We build industrial robots and need a drive motor for one axis of the wrist. It is an AC servo motor with a holding brake and an encoder, delivered with the wave generator of our strain wave gear on its shaft.

1. Volume and price: 6,000 a year, at no more than €260 each.
2. Duty: 0.3 N m lasting, 0.9 N m in short peaks, up to 4,000 rpm, both ways.
3. Supply: our three-phase amplifier gives up to 114 V, 0.8 A lasting and 2.4 A peak, at 200 Hz for 4,000 rpm. The brake gets 90 V DC, which may sag by a tenth.
4. Brake: holds 0.9 N m with the power off, also when its friction has dropped to three quarters. The braked shaft may turn by no more than 2 degrees in all.
5. Encoder, on 5 V: 2,000 pulses a turn, an index, commutation signals, a turn count kept alive by our backup battery, and an overheat signal on the same cable.
6. Mounting: the wrist casting has a 64 H7 bore and four M4 threads in a 64 mm square. The screws go in from the motor's side. The motor goes in and out with the wave generator on.
7. Gear: size 25 wave generator, 8 mm bore, 62.1 mm over its long axis, its bearing's middle 15.8 mm ahead of the mounting face. There is grease on that side.
8. Room behind the face: a 115 mm circle, 150 mm long, leads apart. Mass up to 2.3 kg.
9. Surroundings: 40 °C cell, IP40, no washdown. Insulation and earthing to IEC 60034-1.
10. Leads end in our six-way power plug, 20-pin round encoder plug and two-way battery plug.
11. The maker is a contract motor builder with winding, machining, presswork, moulding and electronics assembly, and the usual suppliers of forgings, castings, extrusions, powder metal parts, magnets, springs, rubber and bearings.

**Design reasoning**

**What the wrist fixes first**

200 Hz at 4,000 rpm (66.7 turns a second) means three pole pairs, so six poles. Full output is 0.3 N m × 419 rad/s = 126 W. At 0.8 A the motor must make 0.375 N m per ampere. That gives a back voltage of 0.375 / √3 × 419 = 91 V between lines, which leaves 23 V of the 114 V for resistance and reactance.

The room would allow a body of nearly 115 mm, but the mounting screws come from behind. They stand 45.25 mm from the axis, and their 7 mm heads reach in to 41.75 mm. So I make the body 82 mm in diameter. The encoder's housing is a 76 mm square, and its corners would cover the screws if it stood in line with the flange. Turned by 23 degrees, its flats leave about 4 mm from each screw's axis, and the heads pass.

**Trying to do without rare earth magnets**

With a 45 mm bore and a 15 mm stack, 0.3 N m needs a shear stress of 0.3 / (2π × 0.0225² × 0.015) = 6.3 kPa at the gap, and the peak three times that. Rare earth magnets on the rotor's surface would do it easily, but at €260 for a motor with brake, encoder and wave generator I do not want to spend the money there. Ferrite offers only about 0.4 T. On the surface it would call for a much longer stack, with more copper and sheet.

I therefore stand six ferrite blocks, 23 × 12 × 7 mm, like spokes between iron poles. Each pole collects from two 12 mm faces, 23 mm long, and delivers over 23.1 mm of rim and 15 mm of stack. That gathers the flux by 2 × 12 × 23 / (23.1 × 15) = 1.6, before leakage. A surface design would thus need some 24 mm of stack. The poles are pressed from iron powder, which gives them lips over the magnets and pegs for the end plates in one stroke. They span 70 and 50 degrees in turn, half a slot pitch either way from 60, so the slots' pull on one pole opposes that on the next. The end plates are stainless, since steel ones would short the magnets. At full speed this rotor falls short of the peak, so the check below gives ferrite up.

The stator has 18 slots and nine coils of 160 turns. The 0.335 mm wire fills 160 × 0.088 = 14 mm² of a slot of just under 40 mm², so it can be wound without a struggle. At 0.8 A it carries 9 A/mm², which is high, so the heat must get out. A stack inside an aluminium tube would put a joint in its way and add a machined part. I let the sheets be the housing: thirty of 0.5 mm, drawn between two brackets by four M4 bolts. At 180,000 sheets a year a progressive die pays.

An outer wall of varnished sheets must be earthed sheet by sheet. One dowel passes a slot 0.06 mm narrower than itself, whose bare flanks bite it. The slot points to the axis, so a mandrel can still centre the bore for the 0.4 mm air gap.

**Brackets and bearings**

The brackets, brake housing, encoder adapter and encoder base are die cast in A380 and turned where they fit. I put the five at about 0.45 kg. In cast iron they would be about 1.2 kg, and the motor would miss 2.3 kg. The castings need draft, cored holes and bosses, and get 0.5 mm of stock on the main faces.

Two 6001 bearings stand 39 mm apart. The front one is held both ways by a lip and a circlip, so thrust from the wave generator does not move the rotor. The rear one floats against a 50 N wave spring in the encoder adapter. The rear bracket's 48 mm opening lets the 44.2 mm rotor in.

The C45 shaft is 8 mm where the wave generator sits. If the load drives the brake to 1.65 N m, the round left under the keyway sees 16 × 1,650 / (π × 6.8³) = 27 MPa, and the 2 mm key about 86 MPa on its flank. Both are modest for C45, which yields at about 340 MPa, or 200 in shear, even if the keyway's notch triples the first.

**A brake 16 mm long**

I put the brake at the output end, where the motor lies between its lining dust and the encoder. A lip seal ahead of it keeps the gear's grease out. A permanent-magnet brake would be flat too, but releases only within a voltage window, which sits badly with a sagging supply. So springs set it and a coil frees it. A catalogue brake of this torque is about 30 mm long. It would take most of my spare length, so I build one into the housing.

Six springs press with 101 N. Two friction faces at a mean radius of 20.5 mm hold 2 × 0.4 × 101 × 0.0205 = 1.65 N m, and 1.24 N m at a friction of 0.3. Hot and at 81 V I expect the coil to pull with about 155 N across the 0.15 mm gap, still to be tested. Three riveted spacers set that gap, so the brake is run in and tested as a closed cartridge before it is fitted.

**Reading the shaft**

A code disc on the motor shaft itself would save two bearings. But its 0.3 mm gap to the mask would then depend on four castings and the stack. I give the encoder its own spindle in two 626 bearings, so that it is adjusted on the bench. A moulded cross-slide coupling joins the shafts and grips both tangs by 0.04 mm, so there is no backlash. The tangs lie 1 mm off the axis, so the encoder seats one way only.

Disc, mask and lens are bought glass. At full speed the signals run at 2,000 × 66.7 = 133 kHz, so A, B and the index are to use photodiodes. The air under the cap may reach 85 °C, so the board's chips must be of a 125 °C grade. Chips and photodiodes are not in the model yet.

The overheat switch lies on the mains-side winding but reports on the 5 V cable. It therefore has reinforced insulation and a pocket in the rear bracket. Slot liners stand 2 mm out of the stack for creepage.

**Assembly and service**

The stack goes onto the front bracket's dowels along a mandrel, and the rear bracket is bolted on. The rotor enters from the rear, then come spring and adapter. The brake slides over its hub from the front, and the housing closes it. The encoder follows. Current through the coils holds the rotor while the disc's hub is turned to the commutation tracks and locked. The cap comes off with four screws, and its cable cores are long enough to lift it clear. The wave generator goes on last, clamped by one M3 screw. It passes the 64 mm bore with 0.95 mm to spare on each side.

**Check**

- Volume and price: the processes suit 6,000 a year; not costed. The housing without a tube serves the price, but the rare earth magnets that the peak calls for must be counted in.
- Torque, speed and supply: 0.3 N m at 4,000 rpm isn't shown: the hot winding, about 14 ohms a phase, takes √3 × 0.8 × 14 = 19 of the 23 V. Its reactance must be worked out, and the motor tested. The 0.9 N m peak is missed at full speed, where it would need more than 114 V; at lower speeds it has no margin with hot magnets and is to be tested. Before release, the ferrite blocks must give way to rare earth magnets, and stack and winding be worked out anew, so that fewer turns make the same torque and lose less voltage; this will eat into the price. The model does not have this change yet: it still shows the ferrite blocks, with the stack and winding described above.
- Brake: met for holding, with 1.24 N m at reduced friction. Release is to be tested. Play is about 1.3 degrees at nominal sizes, 0.9 in the hub's square plus 0.4 at the armature. Tolerances and wear add to it, so it is to be tested too.
- Encoder: the disc has the tracks for 2,000 pulses, index and commutation, and the overheat switch is wired to the board. The board's circuit must still be drawn, and its signals tested on 5 V. The turn count is missed for now, because the counter's firmware is not written. It must be written, and tested on your backup battery with the 5 V off, before any motor is delivered.
- Mounting: met, with a 64 h7 pilot and four 4.5 mm holes. One weak spot: the earth screw stands in line with one mounting screw, which needs a short angled key.
- Gear: met, size 25 with an 8 mm bore, 62.1 mm over its long axis and 15.8 mm ahead of the face. The seal is to be tested with your grease.
- Room: met, 102 mm over the flange's corners and 132.8 mm long. Mass: about 2.0 kg by estimate, to be weighed.
- 40 °C cell, IP40, insulation and earthing: to be tested.
- Plugs: met, all three fitted.

design.py (build123d, millimetres) builds the pieces and their assembly, and ends with product, the parts list, where each made piece names the folder of its shop programs. Its other words: bodies: what moves as one, the first standing still; joins: how the copies of a body hold; joints: a tree, each at 0 in the pose drawn; after: joints that move first; flexible: thin and springy; stops: copies that meet at the end of a range; springs: their two ends; cables: drawn only; order: each copy with the way it comes from, and how far; show: about six seconds of the product at work; stands: false if it is held, hung or bolted down; mounted: what a wall, door or bench holds; set: formed after fitting; part_of: the larger machine; in_place: wound, tied or threaded where it sits; yearly: how many are made in a year; spec: the ratings, loads, sizes and flows of such a product; drives: what moves each axis; tolerances: datums, sizes and fits that matter, by piece. Part 1 of 4:

FILE: design.py
"""Six-pole AC servo motor for a robot's wrist, with holding brake, pulse coder and wave generator.

Each piece of the motor is built about its own z axis, which points from the output end to the cap.
Names that end in _AT are distances along that axis from the mounting face.
Angles about the axis count from the line of the three grommets.
"""
import math

from build123d import *


# ---- Shop sizes
STOCK = 0.5  # on machined faces of die castings
DRAFT_IN, DRAFT_OUT = 2.5, 1.2
CAST_R, BOSS_BLEND = 1, 2.2
LEAD_IN, SEAM = 0.5, 0.2  # chamfers on fits, and on the edges where two sections meet
PLAY, BASE_PLAY = 0.03, 0.06  # of a spigot in its bore; the coupling forgives the coder's
GLUE = 0.05  # bond line
PITCH = {2.5: 0.45, 3: 0.5, 4: 0.7}
CLEAR = {3: 3.4, 4: 4.5}
DRILL_POINT = 140

# ---- Frame
AXIS_H = 45
BODY_D, ROOM_D = 82, 76
BOLT_CIRCLE_R = 36.75  # tie bolts, housing screws and dowels
TIE_ANGLE, EAR_ANGLE = 15, 45
DOWEL_D, DOWEL_L, DOWEL_PRESS, DOWEL_PLAY = 4, 26, 0.02, 0.03
DOWEL_HOLE_L, DOWEL_PILOT_D, DOWEL_PILOT_L = 6, 3.8, 7  # drilled, then reamed
DOWEL_SLOT = 1.2  # the rear bracket's second hole is so much longer than wide, and points to the axis
DOWEL_ANGLES = (EAR_ANGLE, EAR_ANGLE + 180)
BOSS_D = 8
GROMMET_HOLE = 7

# ---- Brake housing
HOUSING_L, HOUSING_WALL = 16.5, 2.3
FLANGE_W, FLANGE_CORNER_D, EAR_T = 76, 102, 5.5
MOUNT_PITCH, MOUNT_HOLE, MOUNT_SPOT_D, MOUNT_SPOT_DEPTH = 64, 4.5, 7.6, 0.3  # four M4 screws of the robot's wrist casting
PILOT_D, PILOT_H, PILOT_INNER_D = 64, 2, 58  # h7; the wrist's 64 H7 bore passes the wave generator
SEAL_D, SEAL_W, SEAL_SEAT_L, SEAL_BOSS_D, SEAL_BOSS_END, SEAL_BACK_D = 19, 5, 5.2, 24, 4.8, 14
SEAL_PRESS = 0.2  # the seal's rubber case is sold this much over its bore
HOUSING_BOSS_D, COVER_CORE_D, COVER_CORE_L = 10.6, 5, 12  # four take screws; four are cored, and shut the tie bolts' windows off from the brake
REGISTER_D, REGISTER_L, REGISTER_EDGE = 64, 2.5, 0.3
SINK_D, SINK_DEPTH = 7.6, 4.2  # for the heads of the housing screws
BRAKE_LEAD_AT = 7

# ---- Front bracket
FRONT_AT, FRONT_L = HOUSING_L, 20
WINDOW_W, WINDOW_L, WINDOW_R = 8.5, 4.2, 33
RECESS_D, RECESS_DEPTH, FRONT_FLOOR = 60.5, 2.5, 6
MAIN_BEARING = (12, 28, 8, 17.1)  # 6001: bore, outside, width, inner ring
BEARING_BOSS_D, BEARING_LIP_D, BEARING_LIP_T = 35, 24.5, 2
MAIN_CLIP_GROOVE, MAIN_CLIP_SLOT, MAIN_CLIP_T = 29.4, 1.3, 1.2  # DIN 472 28 x 1.2
BRAKE_BOSS_D, BRAKE_BOSS_END = 7, 8.5
RIVET_SINK_D, RIVET_SINK_DEPTH = 6.2, 0.7  # for the riveted ends of the brake's spacers, which so clock the brake
HOUSING_THREAD_L = 10
FRONT_BEARING_AT = FRONT_AT + FRONT_FLOOR

# ---- Stator: 18 slots, 9 coils in star. With its magnets at 100 C it gives 0.3 N m at 0.8 A and 0.9 at 2.4 A, and runs at 4000 rpm on 114 V.
STACK_AT, SHEET_T, SHEETS = FRONT_AT + FRONT_L, 0.5, 30
STACK_L = SHEET_T * SHEETS  # gauged under pressure, and made up to within 0.25 by a sheet more or less
STATOR_BORE, SLOTS, TOOTH_W = 45, 18, 4
SLOT_MOUTH, SLOT_TIP_R, SLOT_NECK_R, SLOT_BOTTOM_R, SLOT_CORNER = 1.6, 23.3, 24, 31, 1.5
SHEET_DOWEL_HOLE = 4.1
EARTH_SLOT_W, EARTH_SLOT_L = DOWEL_D - 0.06, 4.5  # it points to the axis; its bare flanks bite the first dowel, which earths every sheet
LINER_T, LINER_CUFF, WEDGE_LEG = 0.25, 2, 2  # cuff and leg are the creepage path from wire to iron
COIL_SPAN, COIL_RISE, END_TURN_H, END_TURN_W = 3, 2.2, 9.5, 3.7
END_TURN_OUTER_R, END_TURN_INNER_R, END_TURN_CROSS = 28.9, 25.1, 12
FIRST_COILS = {"U": 0, "V": -1, "W": 1}  # counted from the grommet
SWITCH_SIZE, SWITCH_R, SWITCH_ANGLE = (5.5, 13, 3.5), 27.2, 138  # over its insulating sleeve

# ---- Rear bracket
REAR_AT, REAR_L, REAR_BAND, REAR_EDGE = STACK_AT + STACK_L, 19, 15, 1.2
NECK_D = 74.5
REAR_ROOM_L, REAR_STEP_D, REAR_STEP_L, OPENING_D = 12, 61, 15.5, 48  # the opening passes the rotor
SWITCH_POCKET, SWITCH_POCKET_R = (9, 19), 28  # leaves 2 mm round the thermal switch
TIE_THREAD_L = 10.5
ADAPTER_SCREW_R, ADAPTER_SCREW_ANGLE, ADAPTER_BOSS_D = 28.5, 75, 6.4
POWER_LEAD_Z, EARTH_ANGLE, EARTH_PAD_D, EARTH_PAD_DEPTH = 6, -45, 7, 0.2

# ---- Coder adapter, base, gasket and cap: one square outline with cut corners
CODER_TURN = 23
CODER_W, CODER_CORNER_D = 76, 92
CORNER_SCREW_R, BASE_SCREW_ANGLE, CAP_SCREW_ANGLE = 41, 37.5, 52.5
ADAPTER_AT, ADAPTER_L, ADAPTER_FLANGE_T = REAR_AT + REAR_L, 15.5, 5.5
LUG_D, LUG_H, LUG_TOP_R, LUG_THREAD_L, LUG_BLEND = 10, 9.8, 40.5, 10, 0.6
ADAPTER_ROOM_D, ADAPTER_FLOOR, ADAPTER_SPIGOT_L, ADAPTER_SPIGOT_WALL = 67, 3.5, 3, 2.8
ADAPTER_HOLE_D, ADAPTER_LIP_T = 12, 3  # the hole keeps the coupling disc near the axis
WAVE_WASHER, WAVE_TURNS, WAVES = (27.6, 23, 0.3, 3.8), 3, 3.5  # outside, bore, sheet, working height
FLANGE_SEAM = 0.4  # on the corners, where adapter and base meet
REAR_BEARING_AT = ADAPTER_AT - MAIN_BEARING[2] - 1
BASE_AT, BASE_T = ADAPTER_AT + ADAPTER_L, 5.5
SLIT_W, SLIT_DEPTH = 31, 1.3
BASE_SPIGOT_D, BASE_SPIGOT_L, BASE_SPIGOT_INNER_D, BASE_RECESS = 68, 2.5, 62.6, 2
BASE_RING_D, BASE_RING_W, BASE_RING_H = 68.4, 2.4, 2.5  # centres gasket and cap
BASE_SINK_D, BASE_SINK_DEPTH = 7.4, 3.5
WIRE_HOLE_R, WIRE_HOLE_ANGLE = 28.5, 120
PLUG_HOLE_D, BASE_PLUG_HOLE_R, BOARD_PLUG_HOLE_R = 6, 26.3, 29  # pass the plugs of lamp and thermal switch
GASKET_T, GASKET_SQUEEZED, GASKET_BORE = 1.5, 1, 68.6
CAP_STOP_D, GASKET_STOP_HOLE = 5.4, 6.4  # the cap seats on four stops, which set the gasket's squeeze
CAP_AT, CAP_L, CAP_D, CAP_WALL, CAP_DRAFT, CAP_EDGE = BASE_AT + BASE_T + GASKET_SQUEEZED, 40.3, 75, 3, 0.7, 2.2
CAP_FLANGE_T, CAP_PAD_D, CAP_PAD_H = 4, 9, 2
RIB_T, RIB_L, RIB_R, RIB_SPREAD, RIB_TIP = 2.2, 11.5, 42.3, 17, 0.4
GUARD_BORE, GUARD_WALL, GUARD_L = 17, 1.8, 12.3  # a collar in the crown keeps the cores off the turning hub
CAP_WASHER = (5.6, 3.1, 0.5)  # outside, bore, thickness
CABLE_D, CABLE_HOLE, CABLE_AT = 8.4, 12.5, 122.5

# ---- Rotor: six ferrite spokes between six iron poles
POLES, AIR_GAP = 6, 0.4
ROTOR_AT, ROTOR_L = STACK_AT - 1.5, 23  # longer than the stack: the poles gather the flux of longer magnets
ROTOR_R, POLE_CROWN_R, POLE_ROOT_R = STATOR_BORE / 2 - AIR_GAP, 15.5, 10.5
WIDE_POLE, NARROW_POLE = (360 / POLES + side * 180 / SLOTS for side in (1, -1))  # they take turns, so that the slots' pull on one cancels that on the next
MAGNET_H, MAGNET_T, MAGNET_INNER_R, MAGNET_BEVEL = 12, 7, 8, 1.2
PEG_D, PEG_R = 3.5, 16.5
END_PLATE_D, END_PLATE_T, END_PLATE_PLAY = 42, 1.5, 0.1

# ---- Shaft
SHAFT_AT, OUTPUT_D, OUTPUT_L, OUTPUT_THREAD_L = -22, 8, 17, 6.5  # h6, with a DIN 6885 key and an M3 thread in its end
LAND_D, COLLAR_D, ROTOR_SEAT_D, STUB_D = 10, 17, 15, 9
JOURNAL_D = MAIN_BEARING[0] + 0.005  # the middle of k5
SHAFT_CLIP_GROOVE, SHAFT_CLIP_SLOT, SHAFT_CLIP_T = 9.6, 1.1, 1  # DIN 471 10 x 1
RELIEF_W, RELIEF_DEPTH, SHAFT_EDGE = SHAFT_CLIP_SLOT, 0.2, 0.3
OUTPUT_KEY, BRAKE_KEY, KEY_L = (2, 1.2, 1), (3, 1.8, 1.4), 8  # DIN 6885 A: width, depth in the shaft, depth in the hub
OUTPUT_KEY_AT, BRAKE_KEY_AT, ROTOR_KEYWAY_W, ROTOR_KEYWAY_DEPTH = -10.6, 17.2, 3, 1.4
TANG_T, TANG_L, SHAFT_END_AT, CENTRE_D = 3, 4, 76, 3.8
TANG_OFFSET = 1  # half a turn wrong, the coupling disc would lie outside its hole, so the coder seats one way only

# ---- Brake: a riveted cartridge. The springs press with 101 N, which holds 1.65 N m at the lining's friction of 0.4, and 1.24 at 0.3.
# Hot and at 81 V the coil still pulls with 155 N across the gap
BRAKE_D, BRAKE_BORE, BRAKE_SCREW_R, BRAKE_SCREW_ANGLE = 60, 20, 26, 60
BRAKE_PLATE_T, ARMATURE_D, ARMATURE_T, BRAKE_GAP = 1.5, 59, 2.7, 0.15
DISC_T, DISC_D, DISC_WEB_T, DISC_WEB_D = 2.5, 44.5, 2, 37.5  # only the band outside the web rubs
MAGNET_BODY_L, COIL_ROOM, COIL_ROOM_DEPTH, MAGNET_BODY_RECESS = 9.3, (31, 45), 6.8, (25.5, 2.4)  # the recess clears the seal's boss
BRAKE_SINK_D, BRAKE_SINK_DEPTH, LEAD_SLOT_W = 6, 3.3, 8
SPRINGS, SPRING_D, SPRING_WIRE, SPRING_COILS, SPRING_FREE, SPRING_POCKET_D, SPRING_POCKET_DEPTH = 6, 4.5, 0.6, 8, 13.7, 5, 7.5
SPACER_D, SPACER_BORE, SPACER_PLAY = 6.5, 3.2, 0.2
SPACER_PIN_D, SPACER_PIN_L, SPACER_SEAT_L, SPACER_PRESS = 4.5, 2.3, 2.5, 0.03  # pressed into the magnet body
SPACER_SEAT_PILOT = (4.3, 3.2)  # drilled, then reamed
RIVET_HOLE, RIVET_HEAD_D, RIVET_HEAD_T = 4.7, 5.6, 0.5  # and riveted over the plate
FORMER_WALL, FORMER_PLAY, FORMER_RIM_PLAY, FORMER_TAPER, FORMER_DRAFT = 0.8, 0.2, 0.4, 0.06, 0.1
START_GROOVE, COIL_CLEAR = (0.8, 0.3), 1  # the wire's inner end leaves under the winding; resin lies between winding and iron
BRAKE_SPLICE_R, BRAKE_SPLICE_Z, BRAKE_SPLICE_SPREAD = 23, 1.9, 1.5
HUB_AF, HUB_CORNER, HUB_L, HUB_PLAY, HUB_END_PLAY = 14.5, 2, 10, 0.08, 0.15
DISC_CORNER = HUB_CORNER - 0.5
BRAKE_PLATE_AT = FRONT_AT + RECESS_DEPTH - BRAKE_PLATE_T
DISC_AT = BRAKE_PLATE_AT - DISC_T
ARMATURE_AT = DISC_AT - ARMATURE_T
POLE_FACE_AT = ARMATURE_AT - BRAKE_GAP
MAGNET_BODY_AT, FORMER_AT = POLE_FACE_AT - MAGNET_BODY_L, POLE_FACE_AT - COIL_ROOM_DEPTH
SPACER_L, SPRING_L = BRAKE_PLATE_AT - POLE_FACE_AT, SPRING_POCKET_DEPTH + BRAKE_GAP
HUB_AT = FRONT_BEARING_AT - HUB_L
HUB_GROOVE_AT = HUB_AT - HUB_END_PLAY - SHAFT_CLIP_SLOT

# ---- Pulse coder
COUPLING_D, COUPLING_WEB, COUPLING_END_PLAY, COUPLING_LEAD_IN = 11, 2, 0.7, 0.4
COUPLING_SLOT = TANG_T - 0.04  # tight on the tangs, so that the coder has no backlash; greased
# A slit in each slot's floor passes the other one and leaves four springy posts, so that the disc grips lightly and slides
COUPLING_SLIT_W, COUPLING_SLIT_END, COUPLING_SLIT_R, COUPLING_SLIT_DRAFT = 2.5, 7.5, 1, 3
COUPLING_AT, COUPLING_L = SHAFT_END_AT - TANG_L + COUPLING_END_PLAY, 2 * TANG_L + COUPLING_WEB
CODER_SHAFT_AT = SHAFT_END_AT + COUPLING_WEB + 2 * COUPLING_END_PLAY
CODER_BEARING = (6, 19, 6, 10.2)  # 626: bore, outside, width, inner ring
CODER_JOURNAL_D, CODER_SEAT_D, DISC_HUB_BORE = CODER_BEARING[0] + 0.004, CODER_BEARING[1] + 0.02, CODER_BEARING[0] + 0.02  # pressed; bonded; slid on
CODER_WAVE_WASHER = (18.6, 15.3, 0.2, 3.6)  # spreads the outer rings, while the spacer holds the inner ones: both rows of balls bear it
CODER_SPACER_D, CODER_SPACER_BORE, CODER_SPACER_L = 9, 6.1, CODER_WAVE_WASHER[3]
CODER_LIP_AT = BASE_AT + 16.5
CODER_BEARING_AT = CODER_LIP_AT - 2 * CODER_BEARING[2] - CODER_SPACER_L
CODER_HUB_D, CODER_LIP_D, CODER_LIP_T = 25, 16, 1.5
DISC_HUB_NOSE, DISC_HUB_FLANGE, DISC_HUB_BOSS = (9, 2), (22, 2), (14, 12.5)  # diameter and length of each step
DISC_HUB_L = DISC_HUB_NOSE[1] + DISC_HUB_FLANGE[1] + DISC_HUB_BOSS[1]
SET_SCREW_Z = 13.5  # behind the board, where a key reaches it while the commutation is set
CODE_DISC_AT, CODE_DISC_D, CODE_DISC_T = CODER_LIP_AT + DISC_HUB_NOSE[1] + DISC_HUB_FLANGE[1], 48, 1.5
TRACK_R, LAMP_ANGLE, BARREL_D, BARREL_WEB = 19.5, 90, 14.5, (6, 9)
RETICLE_SIZE, RETICLE_GAP, RETICLE_SLOT_DEPTH = (13, 11, 1), 0.3, 0.6  # its slot points to the axis: the flanks clock it, and it slides to set A against B
RETICLE_SLOT_W = RETICLE_SIZE[1] + GLUE
LENS_D, LENS_EDGE, LENS_RISE, LENS_SEAT_DEPTH, BEAM_D, LAMP_D = 10, 1, 1.8, 3.2, 8.5, 5
RETICLE_AT = CODE_DISC_AT - RETICLE_GAP - RETICLE_SIZE[2]
BOARD_AT, BOARD_D, BOARD_T, BOARD_BORE = CODE_DISC_AT + CODE_DISC_T + 3, 67, 1.6, 17
POST_R, POST_ANGLE, POST_D, POST_THREAD_L, BOARD_HOLE = 29.5, 20, 6, 6, 3.2
CABLE_SOCKET_PLACE, CABLE_SOCKET_SIZE = (-19, -3), (5, 22, 6.5)
LEAD_SOCKET_PLACES, LEAD_SOCKET_SIZE = ((-2.5, 28), (-12, 16.5)), (5.8, 4.3, 4.2)  # lamp, thermal switch

# ---- Wave generator of a size 25 strain wave gear
WAVE_AT, WAVE_W, WAVE_D, WAVE_CAM_D, WAVE_OVAL = -20.3, 9, 61.4, 45.2, 0.7
WAVE_RING_T, WAVE_BALLS = 1.3, 23
WAVE_HUB_AT, WAVE_HUB_D, WAVE_HUB_T, WAVE_BARREL_D, WAVE_SINK_D = -27.8, 39, 3.5, 20, 14
WAVE_CAGE_PROUD, WAVE_SLIDE_D, WAVE_LUG_W = 1, 36, 6
WAVE_STUD_D, WAVE_STUD_H, WAVE_STUD_ANGLE = 2, 1.4, -63  # closes the cage
WAVE_WASHER_D, WAVE_WASHER_T, WAVE_END_PLAY, WAVE_SNAP_RING = 30, 1, 0.3, (24, 1.2)
END_WASHER_D, END_WASHER_T, WAVE_SEAT_AT = 13, 2.5, SHAFT_AT - 0.3  # it clamps the hub against the shaft's shoulder

# ---- Leads and plugs. A pose is a point, a heading counted from x toward y, a rise and a roll, in the frame of the product.
PHASE_D, BRAKE_WIRE_D, THIN_WIRE_D = 2.2, 1.8, 1
LEAD_PLACES = {"U": (-1.1, -0.7), "V": (0, 1.3), "W": (1.1, -0.7), "B1": (0, -1), "B2": (0, 1)}  # in their grommets
LEAD_GROMMET = (12.8, 5, 1.2, 8.4)  # rim, bore, rim height, inner bead
CABLE_GROMMET = (17, CABLE_D, 2, 14.5)
GROMMET_SKIN, GROMMET_PRESS = 1.2, 0.2  # the front grommet is a plug, whose skin closes round the two leads
WIRE_GROMMET, WIRE_PITCH = (7.5, 2.6, 0.8, 7), 1.1  # closes round the four thin wires, and keeps dust from the disc
WIRE_BUSH = (7, 3.4, 0.8)  # rim, bore, rim height; split, and pushed in round the thermal switch's leads
WINDING_WIRE_D, COIL_END_D = 0.9, 0.25  # over their glass-fibre sleeve or tape
SPLICE_D, SPLICE_L, SPLICE_R, SPLICE_SPREAD = 1.8, 3.5, 33.2, 1.25
SPLICE_TIE_R, SPLICE_BUNDLE = 34.4, 5.06  # a pull on the leads draws this tie against the grommet
CONTACT_D, CONTACT_L, CONTACT_Z = 2.6, 20, 3
KNURLS, KNURL_DEPTH = 30, 0.1  # on the heads of the cap's screws
TIE_W, TIE_T, TIE_HEAD = 2.5, 0.9, (5, 4.7, 3.8)
JOINT_L, JOINT_D, MARKER_L = 24, 5, 3.5
PLUG_RING_D, PLUG_RING_L, PLUG_RIBS, PLUG_NOSE_D, PLUG_NOSE_L, PLUG_PINS = 23.8, 7.8, 24, 14.2, 6.8, 20
PLUG_THREAD_PITCH, PLUG_THREADS, CLAMP_COLLAR, CLAMP_WASHER = 0.75, 3, (3.6, 1), (5.2, 0.6)
PLUG_SHELL_D, PLUG_SHELL_END_D, PLUG_SHELL_L, PLUG_TAIL_L = 22, 20.5, 21.5, 7
PLUG_CLAMP_PITCH, PLUG_CLAMP_W, PLUG_CLAMP_T, PLUG_LUG_Z, PLUG_LUG_R = 14.5, 5.6, 1.2, 17.2, 10.8
PLUG_SCREW, CLAMP_SCREW_L, SHELL_SCREW_L, PLUG_NUT_T = 2.5, 13, 9, 2
POWER_PITCH, POWER_BODY, POWER_FLANGE, POWER_SILO = 6.35, (19.5, 13.4, 16), (27.5, 13.8, 2.5), (5.4, 12.5)
POWER_WAYS = {"V": (-1, -1), "W": (0, -1), "B1": (1, -1), "U": (-1, 1), "B2": (0, 1), "earth": (1, 1)}  # column and row
BATTERY_PLUG = (5.6, 4, 17)
PLUG_TIE_HEAD_PLACE = (-9.6, -4.4)  # the tie that lashes the power plug to its mate: across the plug and along it
PLUG_TIE_TAIL = [(-8, -4.6), (-3, -4.4), (7, -2.6), (14, -1.2), (15, 4), (16.9, 22), (17.4, 38)]
PLUG_TIE_STUB = [(-11, -4), (-14.6, -1.2), (-14.6, 4), (-15.6, 10)]
ROUND_PLUG_POSE = ((77.5, -205, 11.5), 56, 16, 152)
POWER_PLUG_POSE = ((154, -46.5, 9.5), 127, 39, 154)
BATTERY_PLUG_POSE = ((124.5, -84, 20.5), 131, 11, -78)
SLEEVE_POSE = ((115, -130, 21.5), -104, 3)
TIE_BUNDLE, WIDE_TIE_BUNDLE = 7.2, 11
TIE_POSES = [((59, -50.5, 45), -17, -31, 114), ((109.5, -67, 43.5), -6, 0, 160), ((95.5, -33, 5), 180, 0, 163), ((105, -147.5, 5), 3, 0, 174)]
WIDE_TIE_POSE = ((15, -91, 9.5), -90, 0, 147)
JOINT_POSES = {"U": ((32.5, -120.5, 3), -54, -3), "V": ((30, -38, 13.5), -175, 2), "W": ((19, -68, 8.5), -139, -8), "B1": ((12, -95, 10), -89, 2),
               "B2": ((60.5, -31.5, 2.5), 174, 0)}
# How each lead lies between its two ends
MOTOR_LEADS = {
    "U": [(58, -50, 43.5), (62, -53, 40.5), (68, -52.5, 38), (74, -51.5, 38), (91, -57, 40.5), (109, -66, 41.5), (117, -69.5, 40), (127, -70, 32.5),
          (132, -63.5, 23.5), (132.5, -53, 12.5), (126.5, -42.5, 6.5), (117.5, -32, 3.5), (108.5, -30, 2.5), (102.5, -32, 2.5), (95, -32.5, 3),
          (82.5, -23.5, 1.5), (48.5, -19.5, 1.5), (25, -25.5, 1.5), (17.5, -32.5, 1.5), (12.5, -45.5, 1.5), (12.5, -66, 5.5), (15, -78.5, 4), (14.5, -90.5, 5),
          (15, -94.5, 5)],
    "V": [(59.5, -50.5, 45), (67.5, -56, 43), (73.5, -55.5, 43.5), (80.5, -56.5, 45.5), (86.5, -58.5, 46), (96.5, -61.5, 45.5), (109.5, -66, 45.5),
          (128.5, -61, 39), (133.5, -44, 23.5), (126.5, -36, 15.5), (117.5, -32.5, 11), (95, -33, 7), (85, -32.5, 8), (74.5, -34, 10.5)],
    "W": [(60, -48.5, 44), (64.5, -52.5, 41.5), (69.5, -52.5, 40), (74.5, -52.5, 40.5), (83, -55, 42), (109.5, -68.5, 42.5), (118.5, -71.5, 41),
          (128.5, -70, 34.5), (135.5, -55, 18), (130.5, -47.5, 13), (120.5, -39.5, 9), (112, -37, 7), (96, -35, 5.5), (76.5, -35, 8), (57, -37.5, 9.5),
          (46, -41.5, 12)],
    "B1": [(7.5, -43, 44), (13, -48, 44), (19, -48, 44), (29.5, -47, 44.5), (50, -50, 48), (54, -51.5, 47.5), (60, -52.5, 46.5), (66, -53.5, 43),
          (71, -54.5, 38), (76, -54, 36), (90.5, -61, 40), (109.5, -69, 44.5), (120, -68.5, 42), (132, -55, 29.5), (131.5, -42.5, 18.5), (124.5, -34, 11),
          (120, -30, 8), (115.5, -27, 7), (107, -27.5, 6), (103.5, -30.5, 6), (96, -33, 5.5), (79, -24.5, 4), (73, -22.5, 3.5), (56.5, -19, 3.5),
          (36, -18.5, 2), (23, -26, 3.5), (14, -40, 4), (11.5, -53, 7)],
    "B2": [(7.5, -43, 46), (13, -48, 46), (19, -48, 46), (29.5, -47, 47), (44.5, -48.5, 49.5), (51.5, -50, 50), (59.5, -50.5, 47.5), (76.5, -50.5, 37),
          (91.5, -61.5, 42.5), (109, -68, 45.5), (119.5, -68.5, 44), (134, -43, 19.5), (131, -38.5, 14.5), (119.5, -32.5, 7.5), (113.5, -28, 5.5),
          (109.5, -26, 4.5), (105, -26, 3.5), (95, -33, 4), (91, -34.5, 3)],
    "earth": [(57.5, -44.5, 56.5), (57, -47.5, 51), (58, -51.5, 45), (68.5, -56.5, 40.5), (76, -56, 42), (86.5, -56, 44.5), (98, -59.5, 43.5),
          (110.5, -65, 43.5), (119, -66, 41), (125, -65, 37), (130, -62.5, 32), (132.5, -47, 14.5), (124.5, -38, 7.5), (120.5, -33.5, 5.5), (115.5, -28.5, 3.5),
          (107.5, -27.5, 3), (95.5, -31, 6), (87, -27, 4.5), (80.5, -23, 3.5), (74.5, -21, 4), (63.5, -21, 5), (51, -28.5, 7), (38.5, -37.5, 9),
          (29.5, -42.5, 11), (22.5, -50, 11.5), (19.5, -58.5, 11.5), (17, -84, 9), (17.5, -87, 8), (16.5, -91.5, 7.5), (15, -96, 7), (15, -101.5, 5),
          (20.5, -114, 2), (30.5, -127, 1.5), (44.5, -140.5, 1.5), (61.5, -146.5, 1.5), (78, -145.5, 1.5), (91.5, -146, 1.5), (105, -148, 3), (119.5, -144, 2),
          (134, -134, 2), (148, -114, 2), (155.5, -94, 3), (158.5, -77.5, 2.5), (160, -64, 1.5), (161, -53.5, 3)],
    "coder": [(120.5, -50, 42.5), (112.5, -74.5, 32.5), (108, -86.5, 27.5), (98, -100, 19), (86.5, -107.5, 12.5), (72.5, -115, 7.5), (58, -119, 5),
          (37.5, -113, 4.5), (25.5, -95, 5), (26, -71.5, 4.5), (34, -58, 4.5), (44.5, -48, 7.5), (59, -44, 12.5), (78.5, -46, 16), (88, -49, 16.5),
          (100, -58, 17.5), (108.5, -71.5, 17), (118, -112.5, 20), (113, -139, 22)],
}
CORE_LOOP = [(1, 18, 17.5), (3, 42, 21.5), (4, 62, 27), (4, 90, 29), (4, 120, 29), (4, 150, 29)]  # inside the cap: rise, angle and radius
CORE_FAN = [(12, 2.5), (25, 5.3)]  # and on to the plug: degrees to its first row, and from row to row
BATTERY_LEAD = [(110.5, -119, 22.5), (113.5, -112, 25), (118.5, -103, 25.5), (124, -94, 23)]
PLUG_LEADS = {
    "U": [(39.5, -127.5, 2.5), (47, -130, 2.5), (61, -136, 2.5), (76, -142.5, 3), (95, -145, 3.5), (104.5, -146, 3.5), (118, -142, 2), (131.5, -133, 2),
          (142.5, -119, 2.5), (148.5, -105, 4), (152, -89, 2), (155, -68.5, 1.5), (154, -58, 1.5)],
    "V": [(20, -42.5, 13), (18.5, -49, 12.5), (17, -58.5, 11.5), (14.5, -73, 12), (18, -91, 11.5), (22, -105.5, 11), (51.5, -134.5, 9),
          (65.5, -139, 8), (95, -145, 6.5), (105.5, -147, 7), (116.5, -143, 6), (127, -137, 6), (141, -125.5, 7.5), (153, -106.5, 7), (157, -72.5, 7),
          (154.5, -60.5, 7)],
    "W": [(13, -77.5, 6), (14.5, -84, 7), (16, -90.5, 9.5), (19.5, -106, 9.5), (32.5, -124.5, 10), (45.5, -134.5, 9), (84, -145.5, 6.5),
          (105, -149, 6.5), (116.5, -145.5, 5), (128.5, -138.5, 4.5), (143, -126, 6), (153.5, -111, 6.5), (160, -77.5, 6.5), (159.5, -63.5, 7)],
    "B1": [(14.5, -106, 10), (18.5, -111, 9.5), (26, -118.5, 8), (38, -130, 7), (54, -137.5, 5.5), (84.5, -146.5, 4), (93, -147.5, 4), (105.5, -149.5, 4.5),
          (141.5, -130.5, 4.5), (148, -122, 4), (155, -110.5, 4.5), (162, -74, 6)],
    "B2": [(52, -29.5, 2.5), (48, -27, 2), (40, -23.5, 1.5), (20.5, -34.5, 1.5), (15, -55, 4.5), (15, -60.5, 5.5), (16, -66.5, 5.5), (17, -74.5, 6.5),
          (19, -82, 8.5), (19.5, -86, 8), (18.5, -91, 7), (17, -97.5, 2.5), (17, -102.5, 1.5), (19, -107.5, 1.5), (25.5, -117, 1.5), (38, -130, 1.5),
          (60.5, -141.5, 1.5), (78.5, -143, 1.5), (92, -142, 2), (98, -143.5, 4.5), (105.5, -145.5, 5.5), (112.5, -142.5, 4), (121, -136.5, 1.5),
          (130, -130.5, 1.5), (144.5, -112, 1.5), (150.5, -101.5, 1.5), (156, -81, 1.5), (158, -60, 1.5), (157.5, -52.5, 2.5)],
}


# ======== Sketches and solids that several pieces share

def polar(r, angle):
    return r * math.cos(math.radians(angle)), r * math.sin(math.radians(angle))


def lean(depth, angle):
    """How far a drafted wall moves over that depth."""
    return depth * math.tan(math.radians(angle))


def quarters(angle):
    return [angle + 90 * k for k in range(4)]


def outline(*corners, plane=Plane.XY):
    """A closed outline; a third number rounds that corner."""
    with BuildSketch(plane) as sketch:
        with BuildLine():
            Polyline([corner[:2] for corner in corners], close=True)
        make_face()
        for corner in corners:
            if len(corner) > 2:
                fillet(sketch.vertices().sort_by_distance((*corner[:2], 0))[0], corner[2])
    return sketch.sketch


def section(*corners):
    """A half section about the z axis, from (r, z) corners."""
    return outline(*corners, plane=Plane.XZ)


def ring(outside, bore, z0, z1):
    return section((bore / 2, z0), (outside / 2, z0), (outside / 2, z1), (bore / 2, z1))


def spigot(d, length):
    """The corners of a spigot that stands out from z = 0 toward the output end."""
    return [(d / 2 - LEAD_IN, -length), (d / 2, LEAD_IN - length), (d / 2, 0)]


def drill_depth(thread, length):
    """The tap drill goes three pitches deeper than the thread."""
    return length + 3 * PITCH[thread]


def blind_hole(d, depth, thread=0, length=0):
    """A drilled hole down from z = 0, with its point, and tapped to that length."""
    with BuildPart() as hole:
        revolve(section((0, 1), (d / 2, 1), (d / 2, -depth), (0, -depth - lean(d / 2, 90 - DRILL_POINT / 2))), Axis.Z)
        if thread:
            revolve(ring(thread, 0, -length, 1), Axis.Z)
    return hole.part


def tapped_hole(thread, length):
    return blind_hole(thread - PITCH[thread], drill_depth(thread, length), thread, length)


def front_face(z):
    """A face that looks to the output end, for holes that go in from there."""
    return Location((0, 0, z), (180, 0, 0))


def radial(r, angle, z):
    """A plane on the side of a round piece, looking outward."""
    return Plane((*polar(r, angle), z), (0, 0, 1), (*polar(1, angle), 0))


def cast_room(d, z, depth, angles=(), boss_d=BOSS_D, circle_r=BOLT_CIRCLE_R):
    """The room that a die's core leaves: open at z, with bosses on its wall at those angles."""
    with BuildPart() as room:
        with BuildSketch(Plane.XY.offset(z)) as plan:
            Circle(d / 2)
            if angles:
                with Locations([Rot(Z=angle) * Pos(circle_r) for angle in angles]):
                    Circle(boss_d / 2, mode=Mode.SUBTRACT)
                fillet([v for v in plan.vertices() if abs(v.Y) > 1e-4], BOSS_BLEND)
        extrude(amount=depth, taper=DRAFT_IN)
        fillet(room.faces().sort_by(Axis.Z)[-1 if depth > 0 else 0].edges(), CAST_R)
    return room.part


def cast_boss(d, root, top, draft=DRAFT_IN, blend=CAST_R):
    """A round boss, d across its top, that blends into the face at root."""
    sunk, r = root + math.copysign(0.5, root - top), d / 2 + lean(abs(top - root), draft)
    with BuildPart() as boss:
        revolve(section((0, top), (d / 2, top), (r, root, blend), (r + 1.1 * blend, root), (r + 1.1 * blend, sunk), (0, sunk)), Axis.Z)
    return boss.part


def core_pin(hole):
    """What a die's pin leaves, down from z = 0, where that hole is drilled later."""
    d = hole - 0.3
    with BuildPart() as pin:
        revolve(section((0, 0), (d / 2, 0), (d / 2 - lean(3 * d, 1.5), -3 * d, 0.8), (0, -3 * d)), Axis.Z)
    return pin.part


def cut_square(width, corner_d, z=0):
    with BuildSketch(Plane.XY.offset(z)) as square:
        Rectangle(width, width)
        Circle(corner_d / 2, mode=Mode.INTERSECT)
        fillet(square.vertices(), 1.5)
    return square.sketch


# ======== Frame

def brake_housing_casting():
    r, seam_r = BODY_D / 2 + lean(HOUSING_L - EAR_T, DRAFT_OUT) / 2, BODY_D / 2 - lean(HOUSING_L - EAR_T, DRAFT_OUT) / 2
    face, pilot_top, slope = -STOCK, -PILOT_H - STOCK, lean(PILOT_H, 2 * DRAFT_IN)
    seat_r, seat_end = SEAL_D / 2 - STOCK, SEAL_SEAT_L - PILOT_H - STOCK
    with BuildPart() as casting:
        extrude(cut_square(FLANGE_W + 0.3, FLANGE_CORNER_D + 0.3, face), EAR_T + STOCK, taper=2)
        fillet(casting.faces().sort_by(Axis.Z)[-1].edges(), 0.5)
        revolve(section((0, face), (r + lean(EAR_T + STOCK, DRAFT_OUT), face), (seam_r, HOUSING_L + STOCK), (0, HOUSING_L + STOCK)), Axis.Z)
        with BuildPart() as ear_blends:
            revolve(section((r - 1, EAR_T - 1), (r + 1.2, EAR_T - 1), (r + 1.2, EAR_T), (r + 0.02, EAR_T, CAST_R), (r - 0.04, EAR_T + 1.2),
                            (r - 1, EAR_T + 1.2)), Axis.Z)
            extrude(cut_square(FLANGE_W - 1.2, FLANGE_CORNER_D), HOUSING_L, taper=2, mode=Mode.INTERSECT)
        add(cast_room(ROOM_D, HOUSING_L + STOCK, HOUSING_WALL - HOUSING_L - STOCK, quarters(EAR_ANGLE) + quarters(TIE_ANGLE), HOUSING_BOSS_D),
            mode=Mode.SUBTRACT)
        with Locations((0, 0, HOUSING_L + STOCK)):
            with PolarLocations(BOLT_CIRCLE_R, 4, TIE_ANGLE):
                add(cast_room(COVER_CORE_D, 0, -COVER_CORE_L), mode=Mode.SUBTRACT)
            with PolarLocations(BOLT_CIRCLE_R, 4, EAR_ANGLE):
                add(core_pin(CLEAR[4]), mode=Mode.SUBTRACT)
        add(cast_boss(SEAL_BOSS_D, HOUSING_WALL, SEAL_BOSS_END))
        # pilot, cored out between its rim and the seal's boss
        revolve(section((0, 0), (PILOT_D / 2 + 2, 0), (PILOT_D / 2 + 2, face), (PILOT_D / 2 + STOCK + slope, face, 0.8), (PILOT_D / 2 + STOCK, pilot_top),
                        (0, pilot_top)), Axis.Z)
        revolve(section((SEAL_BOSS_D / 2, pilot_top), (PILOT_INNER_D / 2, pilot_top), (PILOT_INNER_D / 2 - slope, face, CAST_R),
                        (SEAL_BOSS_D / 2 + slope, face, CAST_R)), Axis.Z, mode=Mode.SUBTRACT)
        revolve(section((0, pilot_top), (seat_r, pilot_top), (seat_r - lean(SEAL_SEAT_L, 2 * DRAFT_IN), seat_end, 0.5), (SEAL_BACK_D / 2 - STOCK, seat_end),
                        (SEAL_BACK_D / 2 - STOCK - slope, SEAL_BOSS_END), (0, SEAL_BOSS_END)), Axis.Z, mode=Mode.SUBTRACT)
    return casting.part


HOUSING_FACE = [(FLANGE_CORNER_D / 2 + 1, 0), (PILOT_D / 2, 0), (PILOT_D / 2, LEAD_IN - PILOT_H), (PILOT_D / 2 - LEAD_IN, -PILOT_H)]
HOUSING_SEAL_SEAT = [(SEAL_D / 2 + LEAD_IN / 2, -PILOT_H), (SEAL_D / 2, LEAD_IN - PILOT_H), (SEAL_D / 2, SEAL_SEAT_L - PILOT_H),
                     (SEAL_BACK_D / 2, SEAL_SEAT_L - PILOT_H), (SEAL_BACK_D / 2, SEAL_BOSS_END + 1)]
HOUSING_REGISTER = [(REGISTER_D / 2 + REGISTER_EDGE, HOUSING_L), (REGISTER_D / 2, HOUSING_L - REGISTER_EDGE),
                    (REGISTER_D / 2, HOUSING_L - REGISTER_L - 0.5), (REGISTER_D / 2 - 2, HOUSING_L - REGISTER_L - 0.5)]


def make_brake_housing():
    with BuildPart() as housing:
        add(brake_housing_casting())
        revolve(section(*HOUSING_FACE, *HOUSING_SEAL_SEAT, *HOUSING_REGISTER[::-1], (HOUSING_FACE[0][0], HOUSING_L)), Axis.Z, mode=Mode.INTERSECT)
        with GridLocations(MOUNT_PITCH, MOUNT_PITCH, 2, 2):
            Hole(MOUNT_HOLE / 2)
            with Locations((0, 0, EAR_T - MOUNT_SPOT_DEPTH)):
                Cylinder(MOUNT_SPOT_D / 2, HOUSING_L, align=(Align.CENTER, Align.CENTER, Align.MIN), mode=Mode.SUBTRACT)
        with PolarLocations(BOLT_CIRCLE_R, 4, EAR_ANGLE), Locations(front_face(0)):
            CounterBoreHole(CLEAR[4] / 2, SINK_D / 2, SINK_DEPTH)
        with Locations(radial(BODY_D / 2, 0, BRAKE_LEAD_AT)):
            Hole(GROMMET_HOLE / 2, 6)
    return housing.part


FRONT_BORE_END = FRONT_FLOOR + MAIN_BEARING[2]


def front_bracket_casting():
    r, back, spigot_top = BODY_D / 2 + 0.35, FRONT_L + STOCK, -REGISTER_L - STOCK
    seat_r, lip_r, boss_end = MAIN_BEARING[1] / 2 - 0.35, BEARING_LIP_D / 2 - STOCK, FRONT_BORE_END + BEARING_LIP_T
    with BuildPart() as casting:
        revolve(section((0, RECESS_DEPTH - STOCK), (RECESS_D / 2 - 0.7, RECESS_DEPTH - STOCK, 0.8), (RECESS_D / 2 - 0.3, spigot_top),
                        (REGISTER_D / 2 + 0.3, spigot_top), (REGISTER_D / 2 + 0.5, -STOCK, 0.8), (r, -STOCK), (r + lean(back, DRAFT_OUT), back),
                        (0, back)), Axis.Z)
        add(cast_room(ROOM_D, back, FRONT_FLOOR - back, quarters(TIE_ANGLE) + quarters(EAR_ANGLE)), mode=Mode.SUBTRACT)
        add(cast_boss(BEARING_BOSS_D, FRONT_FLOOR, boss_end))
        with PolarLocations(BRAKE_SCREW_R, 3, BRAKE_SCREW_ANGLE):
            add(cast_boss(BRAKE_BOSS_D, FRONT_FLOOR, BRAKE_BOSS_END, 2 * DRAFT_IN))
        revolve(section((0, 0), (seat_r + lean(2, DRAFT_IN), 0), (seat_r - lean(FRONT_BORE_END - 2.5, DRAFT_IN), FRONT_BORE_END - STOCK, 0.8),
                        (lip_r, FRONT_BORE_END - STOCK), (lip_r - 0.3, boss_end), (0, boss_end)), Axis.Z, mode=Mode.SUBTRACT)
        with PolarLocations(BOLT_CIRCLE_R, 4, EAR_ANGLE), Locations(front_face(-STOCK), (0, 0, back)):
            add(core_pin(4 - PITCH[4]), mode=Mode.SUBTRACT)
        with Locations((0, 0, back)), PolarLocations(BOLT_CIRCLE_R, 4, TIE_ANGLE):
            add(core_pin(CLEAR[4]), mode=Mode.SUBTRACT)
        # windows for the heads of the tie bolts
        with BuildSketch(Plane.XY.offset(WINDOW_L)):
            with PolarLocations(WINDOW_R + WINDOW_W, 4, TIE_ANGLE):
                RectangleRounded(2 * WINDOW_W, WINDOW_W, WINDOW_W / 2 - 0.5)
        extrude(amount=spigot_top - WINDOW_L - 1, taper=-DRAFT_IN, mode=Mode.SUBTRACT)
    return casting.part


FRONT_SKIN = [*spigot(REGISTER_D - PLAY, REGISTER_L),
              (BODY_D / 2 - SEAM, 0), (BODY_D / 2, SEAM), (BODY_D / 2, FRONT_L - SEAM), (BODY_D / 2 - SEAM, FRONT_L)]
FRONT_BORE = [(RECESS_D / 2 + LEAD_IN, -REGISTER_L), (RECESS_D / 2, LEAD_IN - REGISTER_L), (RECESS_D / 2, RECESS_DEPTH),
              (MAIN_BEARING[1] / 2 + LEAD_IN, RECESS_DEPTH), (MAIN_BEARING[1] / 2, RECESS_DEPTH + LEAD_IN), (MAIN_BEARING[1] / 2, FRONT_BORE_END),
              (BEARING_LIP_D / 2, FRONT_BORE_END), (BEARING_LIP_D / 2, FRONT_BORE_END + BEARING_LIP_T + 1)]


def make_front_bracket():
    with BuildPart() as bracket:
        add(front_bracket_casting())
        revolve(section(*FRONT_SKIN, (BEARING_LIP_D / 2, FRONT_L), *FRONT_BORE[-2::-1]), Axis.Z, mode=Mode.INTERSECT)
        revolve(ring(MAIN_CLIP_GROOVE, 0, FRONT_FLOOR - MAIN_CLIP_SLOT, FRONT_FLOOR), Axis.Z, mode=Mode.SUBTRACT)
        with PolarLocations(BOLT_CIRCLE_R, 4, TIE_ANGLE):
            Hole(CLEAR[4] / 2)
        with PolarLocations(BOLT_CIRCLE_R, 4, EAR_ANGLE):
            Hole((4 - PITCH[4]) / 2)
            Hole(4 / 2, HOUSING_THREAD_L)
        with Locations([(*polar(BOLT_CIRCLE_R, a), FRONT_L) for a in DOWEL_ANGLES]):
            add(blind_hole(DOWEL_PILOT_D, DOWEL_PILOT_L, DOWEL_D - DOWEL_PRESS, DOWEL_HOLE_L), mode=Mode.SUBTRACT)
        with PolarLocations(BRAKE_SCREW_R, 3, BRAKE_SCREW_ANGLE), Locations(front_face(RECESS_DEPTH)):
            CounterBoreHole(3 / 2, RIVET_SINK_D / 2, RIVET_SINK_DEPTH)
    return bracket.part

def rear_bracket_casting():
    r, neck_r, back = BODY_D / 2 + 0.35, NECK_D / 2 + 0.35, REAR_L + STOCK
    with BuildPart() as casting:
        revolve(section((0, -STOCK), (r + lean(REAR_BAND, DRAFT_OUT), -STOCK), (r, REAR_BAND + STOCK), (neck_r + 0.2, REAR_BAND + STOCK, 0.8), (neck_r, back),
                        (0, back)), Axis.Z)
        add(cast_room(ROOM_D, -STOCK, REAR_ROOM_L + STOCK, [*quarters(TIE_ANGLE), *DOWEL_ANGLES, EARTH_ANGLE]), mode=Mode.SUBTRACT)
        add(cast_room(REAR_STEP_D, REAR_ROOM_L, REAR_STEP_L - REAR_ROOM_L, quarters(ADAPTER_SCREW_ANGLE), ADAPTER_BOSS_D, ADAPTER_SCREW_R), mode=Mode.SUBTRACT)
        with BuildPart(mode=Mode.SUBTRACT) as pocket:
            with BuildSketch(Plane.XY.offset(REAR_ROOM_L)), PolarLocations(SWITCH_POCKET_R, 1, SWITCH_ANGLE):
                RectangleRounded(*SWITCH_POCKET, 4)
            extrude(amount=REAR_STEP_L - REAR_ROOM_L, taper=DRAFT_IN)
            fillet(pocket.faces().sort_by(Axis.Z)[-1].edges(), 0.8)
        revolve(section((0, REAR_STEP_L), (OPENING_D / 2 - 0.35, REAR_STEP_L), (OPENING_D / 2 - 0.7, back), (0, back)), Axis.Z, mode=Mode.SUBTRACT)
        with PolarLocations(BOLT_CIRCLE_R, 4, TIE_ANGLE), Locations(front_face(-STOCK)):
            add(core_pin(4 - PITCH[4]), mode=Mode.SUBTRACT)
    return casting.part


REAR_SKIN = [(NECK_D / 2 - SEAM, REAR_L), (NECK_D / 2, REAR_L - SEAM), (NECK_D / 2, REAR_BAND), (BODY_D / 2 - REAR_EDGE, REAR_BAND),
             (BODY_D / 2, REAR_BAND - REAR_EDGE), (BODY_D / 2, SEAM), (BODY_D / 2 - SEAM, 0)]
REAR_BORE = [(OPENING_D / 2 + LEAD_IN, REAR_L), (OPENING_D / 2, REAR_L - LEAD_IN), (OPENING_D / 2, REAR_STEP_L - 1)]


def make_rear_bracket():
    with BuildPart() as bracket:
        add(rear_bracket_casting())
        revolve(section(*REAR_SKIN, (OPENING_D / 2, 0), *REAR_BORE[-2::-1]), Axis.Z, mode=Mode.INTERSECT)
        with PolarLocations(BOLT_CIRCLE_R, 4, TIE_ANGLE), Locations(front_face(0)):
            add(tapped_hole(4, TIE_THREAD_L), mode=Mode.SUBTRACT)
        with Locations([polar(BOLT_CIRCLE_R, a) for a in DOWEL_ANGLES]), Locations(front_face(0)):
            add(blind_hole(DOWEL_PILOT_D, DOWEL_PILOT_L, DOWEL_D + DOWEL_PLAY, DOWEL_HOLE_L), mode=Mode.SUBTRACT)
        with BuildSketch(), PolarLocations(BOLT_CIRCLE_R, 1, DOWEL_ANGLES[1]):
            SlotCenterToCenter(DOWEL_SLOT, DOWEL_D + DOWEL_PLAY)
        extrude(amount=DOWEL_HOLE_L, mode=Mode.SUBTRACT)
        with PolarLocations(ADAPTER_SCREW_R, 4, ADAPTER_SCREW_ANGLE):
            Hole(3 / 2)
        with PolarLocations(WIRE_HOLE_R, 1, CODER_TURN + WIRE_HOLE_ANGLE):
            Hole(PLUG_HOLE_D / 2)
        with Locations(radial(BODY_D / 2, 0, POWER_LEAD_Z)):
            Hole(GROMMET_HOLE / 2, 6)
        with Locations(radial(BODY_D / 2 - EARTH_PAD_DEPTH, EARTH_ANGLE, POWER_LEAD_Z)):
            Hole(3 / 2, BOSS_D + 1)
            Cylinder(EARTH_PAD_D / 2, 1, align=(Align.CENTER, Align.CENTER, Align.MIN), mode=Mode.SUBTRACT)
    return bracket.part


ADAPTER_BOSS_END = REAR_BEARING_AT - ADAPTER_AT
ADAPTER_SEAT_END = ADAPTER_BOSS_END + MAIN_BEARING[2] + WAVE_WASHER[3]
ADAPTER_LIP_END = ADAPTER_SEAT_END + ADAPTER_LIP_T


def coder_adapter_casting():
    back, flange, r = ADAPTER_L + STOCK, ADAPTER_L - ADAPTER_FLANGE_T, NECK_D / 2
    seat_r, spigot_r, spigot_top = MAIN_BEARING[1] / 2 - 0.35, OPENING_D / 2 + 0.35, -ADAPTER_SPIGOT_L - STOCK
    with BuildPart() as casting:
        revolve(section((0, -STOCK), (r, -STOCK), (r + lean(flange + STOCK, DRAFT_OUT), flange, CAST_R), (CODER_CORNER_D, flange), (CODER_CORNER_D, back),
                        (0, back)), Axis.Z)
        extrude(cut_square(CODER_W + 0.2, CODER_CORNER_D + 0.2, back), -back - STOCK, taper=2, mode=Mode.INTERSECT)
        fillet(casting.edges(Select.NEW).filter_by_position(Axis.Z, flange - CAST_R, flange), 0.3)
        with BuildPart(mode=Mode.PRIVATE) as lug:
            with BuildSketch(Plane.XY.offset(flange + 0.5)):
                with Locations((LUG_TOP_R - LUG_D / 2, 0)):
                    SlotCenterToCenter(LUG_D, LUG_D)
            extrude(amount=-LUG_H - 0.5, taper=DRAFT_OUT)
            fillet(lug.faces().sort_by(Axis.Z)[0].edges(), 0.36 * LUG_D)
        with PolarLocations(0, 4, BASE_SCREW_ANGLE):
            add(lug.part)
        fillet(casting.edges(Select.NEW), LUG_BLEND)
        add(cast_room(ADAPTER_ROOM_D, back, ADAPTER_FLOOR - back), mode=Mode.SUBTRACT)
        with Locations((0, 0, back)), PolarLocations(CORNER_SCREW_R, 4, BASE_SCREW_ANGLE):
            add(core_pin(4 - PITCH[4]), mode=Mode.SUBTRACT)
        add(cast_boss(BEARING_BOSS_D - 1, -STOCK, ADAPTER_BOSS_END - STOCK))
        add(cast_boss(BEARING_BOSS_D - 2, ADAPTER_FLOOR, ADAPTER_LIP_END))
        inner = OPENING_D / 2 - ADAPTER_SPIGOT_WALL
        revolve(section((inner - 1.3, 0), (inner - 1.3, -STOCK), (inner - 0.3, -STOCK, 0.8), (inner, spigot_top), (spigot_r, spigot_top),
                        (spigot_r + 0.2, -STOCK, 0.8), (spigot_r + 1.2, -STOCK), (spigot_r + 1.2, 0)), Axis.Z)
        revolve(section((0, ADAPTER_BOSS_END - STOCK), (seat_r, ADAPTER_BOSS_END - STOCK), (seat_r - 0.55, ADAPTER_SEAT_END - STOCK, 0.8),
                        (ADAPTER_HOLE_D / 2 - 0.35, ADAPTER_SEAT_END - STOCK), (ADAPTER_HOLE_D / 2 - 0.6, ADAPTER_LIP_END),
                        (0, ADAPTER_LIP_END)), Axis.Z, mode=Mode.SUBTRACT)
    return casting.part


ADAPTER_SKIN = [*spigot(OPENING_D - PLAY, ADAPTER_SPIGOT_L), (NECK_D / 2 + 1, 0)]
ADAPTER_BORE = [(MAIN_BEARING[1] / 2 + LEAD_IN, ADAPTER_BOSS_END), (MAIN_BEARING[1] / 2, ADAPTER_BOSS_END + LEAD_IN), (MAIN_BEARING[1] / 2, ADAPTER_SEAT_END),
                (ADAPTER_HOLE_D / 2, ADAPTER_SEAT_END), (ADAPTER_HOLE_D / 2, ADAPTER_LIP_END + 1)]
ADAPTER_REGISTER = [(BASE_SPIGOT_D / 2 + LEAD_IN, ADAPTER_L), (BASE_SPIGOT_D / 2, ADAPTER_L - LEAD_IN),
                    (BASE_SPIGOT_D / 2, ADAPTER_L - BASE_SPIGOT_L - 0.5), (ADAPTER_ROOM_D / 2 - 1, ADAPTER_L - BASE_SPIGOT_L - 0.5)]
ADAPTER_MOUTH = [(ADAPTER_HOLE_D / 2 + LEAD_IN, ADAPTER_LIP_END), (ADAPTER_HOLE_D / 2, ADAPTER_LIP_END - LEAD_IN)]
ADAPTER_CORNER = [(CODER_CORNER_D / 2 - FLANGE_SEAM, ADAPTER_L), (CODER_CORNER_D / 2 + FLANGE_SEAM, ADAPTER_L - 2 * FLANGE_SEAM)]


def make_coder_adapter():
    rim, between = CODER_CORNER_D / 2 + 1, OPENING_D / 2 - ADAPTER_SPIGOT_WALL - 1
    with BuildPart() as adapter:
        add(coder_adapter_casting())
        revolve(section((between, ADAPTER_BOSS_END), (between, -ADAPTER_SPIGOT_L), *ADAPTER_SKIN[:-1], (rim, 0), *ADAPTER_CORNER[::-1], *ADAPTER_REGISTER,
                        *ADAPTER_MOUTH, *ADAPTER_BORE[-2::-1]), Axis.Z, mode=Mode.INTERSECT)
        with Locations((0, 0, ADAPTER_L)), PolarLocations(CORNER_SCREW_R, 4, BASE_SCREW_ANGLE):
            add(tapped_hole(4, LUG_THREAD_L), mode=Mode.SUBTRACT)
        with PolarLocations(ADAPTER_SCREW_R, 4, ADAPTER_SCREW_ANGLE - CODER_TURN):
            Hole(CLEAR[3] / 2)
        with PolarLocations(WIRE_HOLE_R, 1, WIRE_HOLE_ANGLE):
            Hole(PLUG_HOLE_D / 2)
    return adapter.part


# ======== Stator

def slot_half_width(r):
    """The teeth have parallel sides, so a slot widens outward."""
    half = math.radians(180 / SLOTS)
    return r * math.tan(half) - TOOTH_W / 2 / math.cos(half)


def mirrored(side):
    return [*side, *[(corner[0], -corner[1], *corner[2:]) for corner in side[::-1]]]


SLOT = mirrored([(STATOR_BORE / 2 - 1, SLOT_MOUTH / 2), (SLOT_TIP_R, SLOT_MOUTH / 2), (SLOT_NECK_R, slot_half_width(SLOT_NECK_R)),
                 (SLOT_BOTTOM_R, slot_half_width(SLOT_BOTTOM_R), SLOT_CORNER)])


def slot_filling(inset, r0, r1=None):
    """What lies in a slot from r0 outward, that far from its wall."""
    side, end = inset / math.cos(math.radians(180 / SLOTS)), r1 or SLOT_BOTTOM_R - inset
    return outline(*mirrored([(r0, slot_half_width(r0) - side), (end, slot_half_width(end) - side, *([] if r1 else [SLOT_CORNER - inset]))]))


def make_lamination():
    with BuildPart() as lamination:
        with BuildSketch():
            Circle(BODY_D / 2)
            Circle(STATOR_BORE / 2, mode=Mode.SUBTRACT)
            with PolarLocations(0, SLOTS):
                add(outline(*SLOT), mode=Mode.SUBTRACT)
            with PolarLocations(BOLT_CIRCLE_R, 4, TIE_ANGLE):
                Circle(CLEAR[4] / 2, mode=Mode.SUBTRACT)
            with PolarLocations(BOLT_CIRCLE_R, 1, DOWEL_ANGLES[0]):
                SlotOverall(EARTH_SLOT_L, EARTH_SLOT_W, mode=Mode.SUBTRACT)
            with PolarLocations(BOLT_CIRCLE_R, 1, DOWEL_ANGLES[1]):
                Circle(SHEET_DOWEL_HOLE / 2, mode=Mode.SUBTRACT)
        extrude(amount=SHEET_T)
    return lamination.part


def make_slot_liner():
    with BuildPart() as liner:
        with BuildSketch(Plane.XY.offset(-LINER_CUFF)):
            add(slot_filling(0, SLOT_NECK_R))
            add(slot_filling(LINER_T, SLOT_NECK_R - 1), mode=Mode.SUBTRACT)
        extrude(amount=STACK_L + 2 * LINER_CUFF)
    return liner.part


def wedge_section():
    """A channel that closes the slot's mouth; its legs lap the liner."""
    with BuildSketch() as channel:
        add(slot_filling(LINER_T, SLOT_NECK_R, SLOT_NECK_R + WEDGE_LEG))
        add(slot_filling(2 * LINER_T, SLOT_NECK_R + LINER_T), mode=Mode.SUBTRACT)
    return channel.sketch


def make_slot_wedge():
    with BuildPart() as wedge:
        extrude(Pos(Z=-LINER_CUFF) * wedge_section(), STACK_L + 2 * LINER_CUFF, (0, 0, 1))
    return wedge.part


def make_stator_coil():
    """One coil of a basket winding: it leaves its first slot on the outside and passes in behind the next coil."""
    span = COIL_SPAN * 360 / SLOTS
    leave, arrive, half = (span - END_TURN_CROSS) / 2, (span + END_TURN_CROSS) / 2, END_TURN_W / 2
    with BuildPart() as coil:
        with BuildSketch(Plane.XY.offset(STACK_L + COIL_RISE + 0.1)):
            with BuildLine():
                CenterArc((0, 0), END_TURN_OUTER_R, -2, leave + 2)
                Line(polar(END_TURN_OUTER_R, leave), polar(END_TURN_INNER_R, arrive))
                CenterArc((0, 0), END_TURN_INNER_R, arrive, span - arrive)
                offset(amount=half)
            make_face()
        extrude(amount=END_TURN_H - COIL_RISE - 0.1)
        fillet(coil.faces().sort_by(Axis.Z)[-1].edges(), 1.2)
        with BuildSketch(Plane.XY.offset(STACK_L + LINER_CUFF)):
            with Locations(Pos(END_TURN_OUTER_R - 0.5, 0), Rot(Z=span) * Pos(END_TURN_INNER_R + 0.5, 0)):
                Rectangle(0.6 * END_TURN_W, 0.6 * END_TURN_W)
        extrude(amount=COIL_RISE)
        mirror(about=Plane.XY.offset(STACK_L / 2))
        with BuildSketch(Plane.XY.offset(-COIL_RISE)):
            with Locations(Rot(Z=0), Rot(Z=span)):
                add(slot_filling(LINER_T, SLOT_NECK_R + WEDGE_LEG))
                add(slot_filling(2 * LINER_T, SLOT_NECK_R + LINER_T))
        extrude(amount=STACK_L + 2 * COIL_RISE)
    return coil.part


def make_thermal_switch():
    with BuildPart() as switch:
        with BuildSketch():
            RectangleRounded(*SWITCH_SIZE[:2], 1)
        extrude(amount=SWITCH_SIZE[2])
    return switch.part


# ======== Rotor

SHAFT_STEPS = [(OUTPUT_D - 0.01, SHAFT_AT + OUTPUT_L), (LAND_D - 0.02, FRONT_BEARING_AT + 0.2), (JOURNAL_D, FRONT_BEARING_AT + MAIN_BEARING[2]),
               (COLLAR_D, ROTOR_AT - END_PLATE_T), (ROTOR_SEAT_D, REAR_BEARING_AT), (JOURNAL_D, REAR_BEARING_AT + MAIN_BEARING[2] + 0.5),
               (STUB_D, SHAFT_END_AT)]  # each diameter, and where it ends
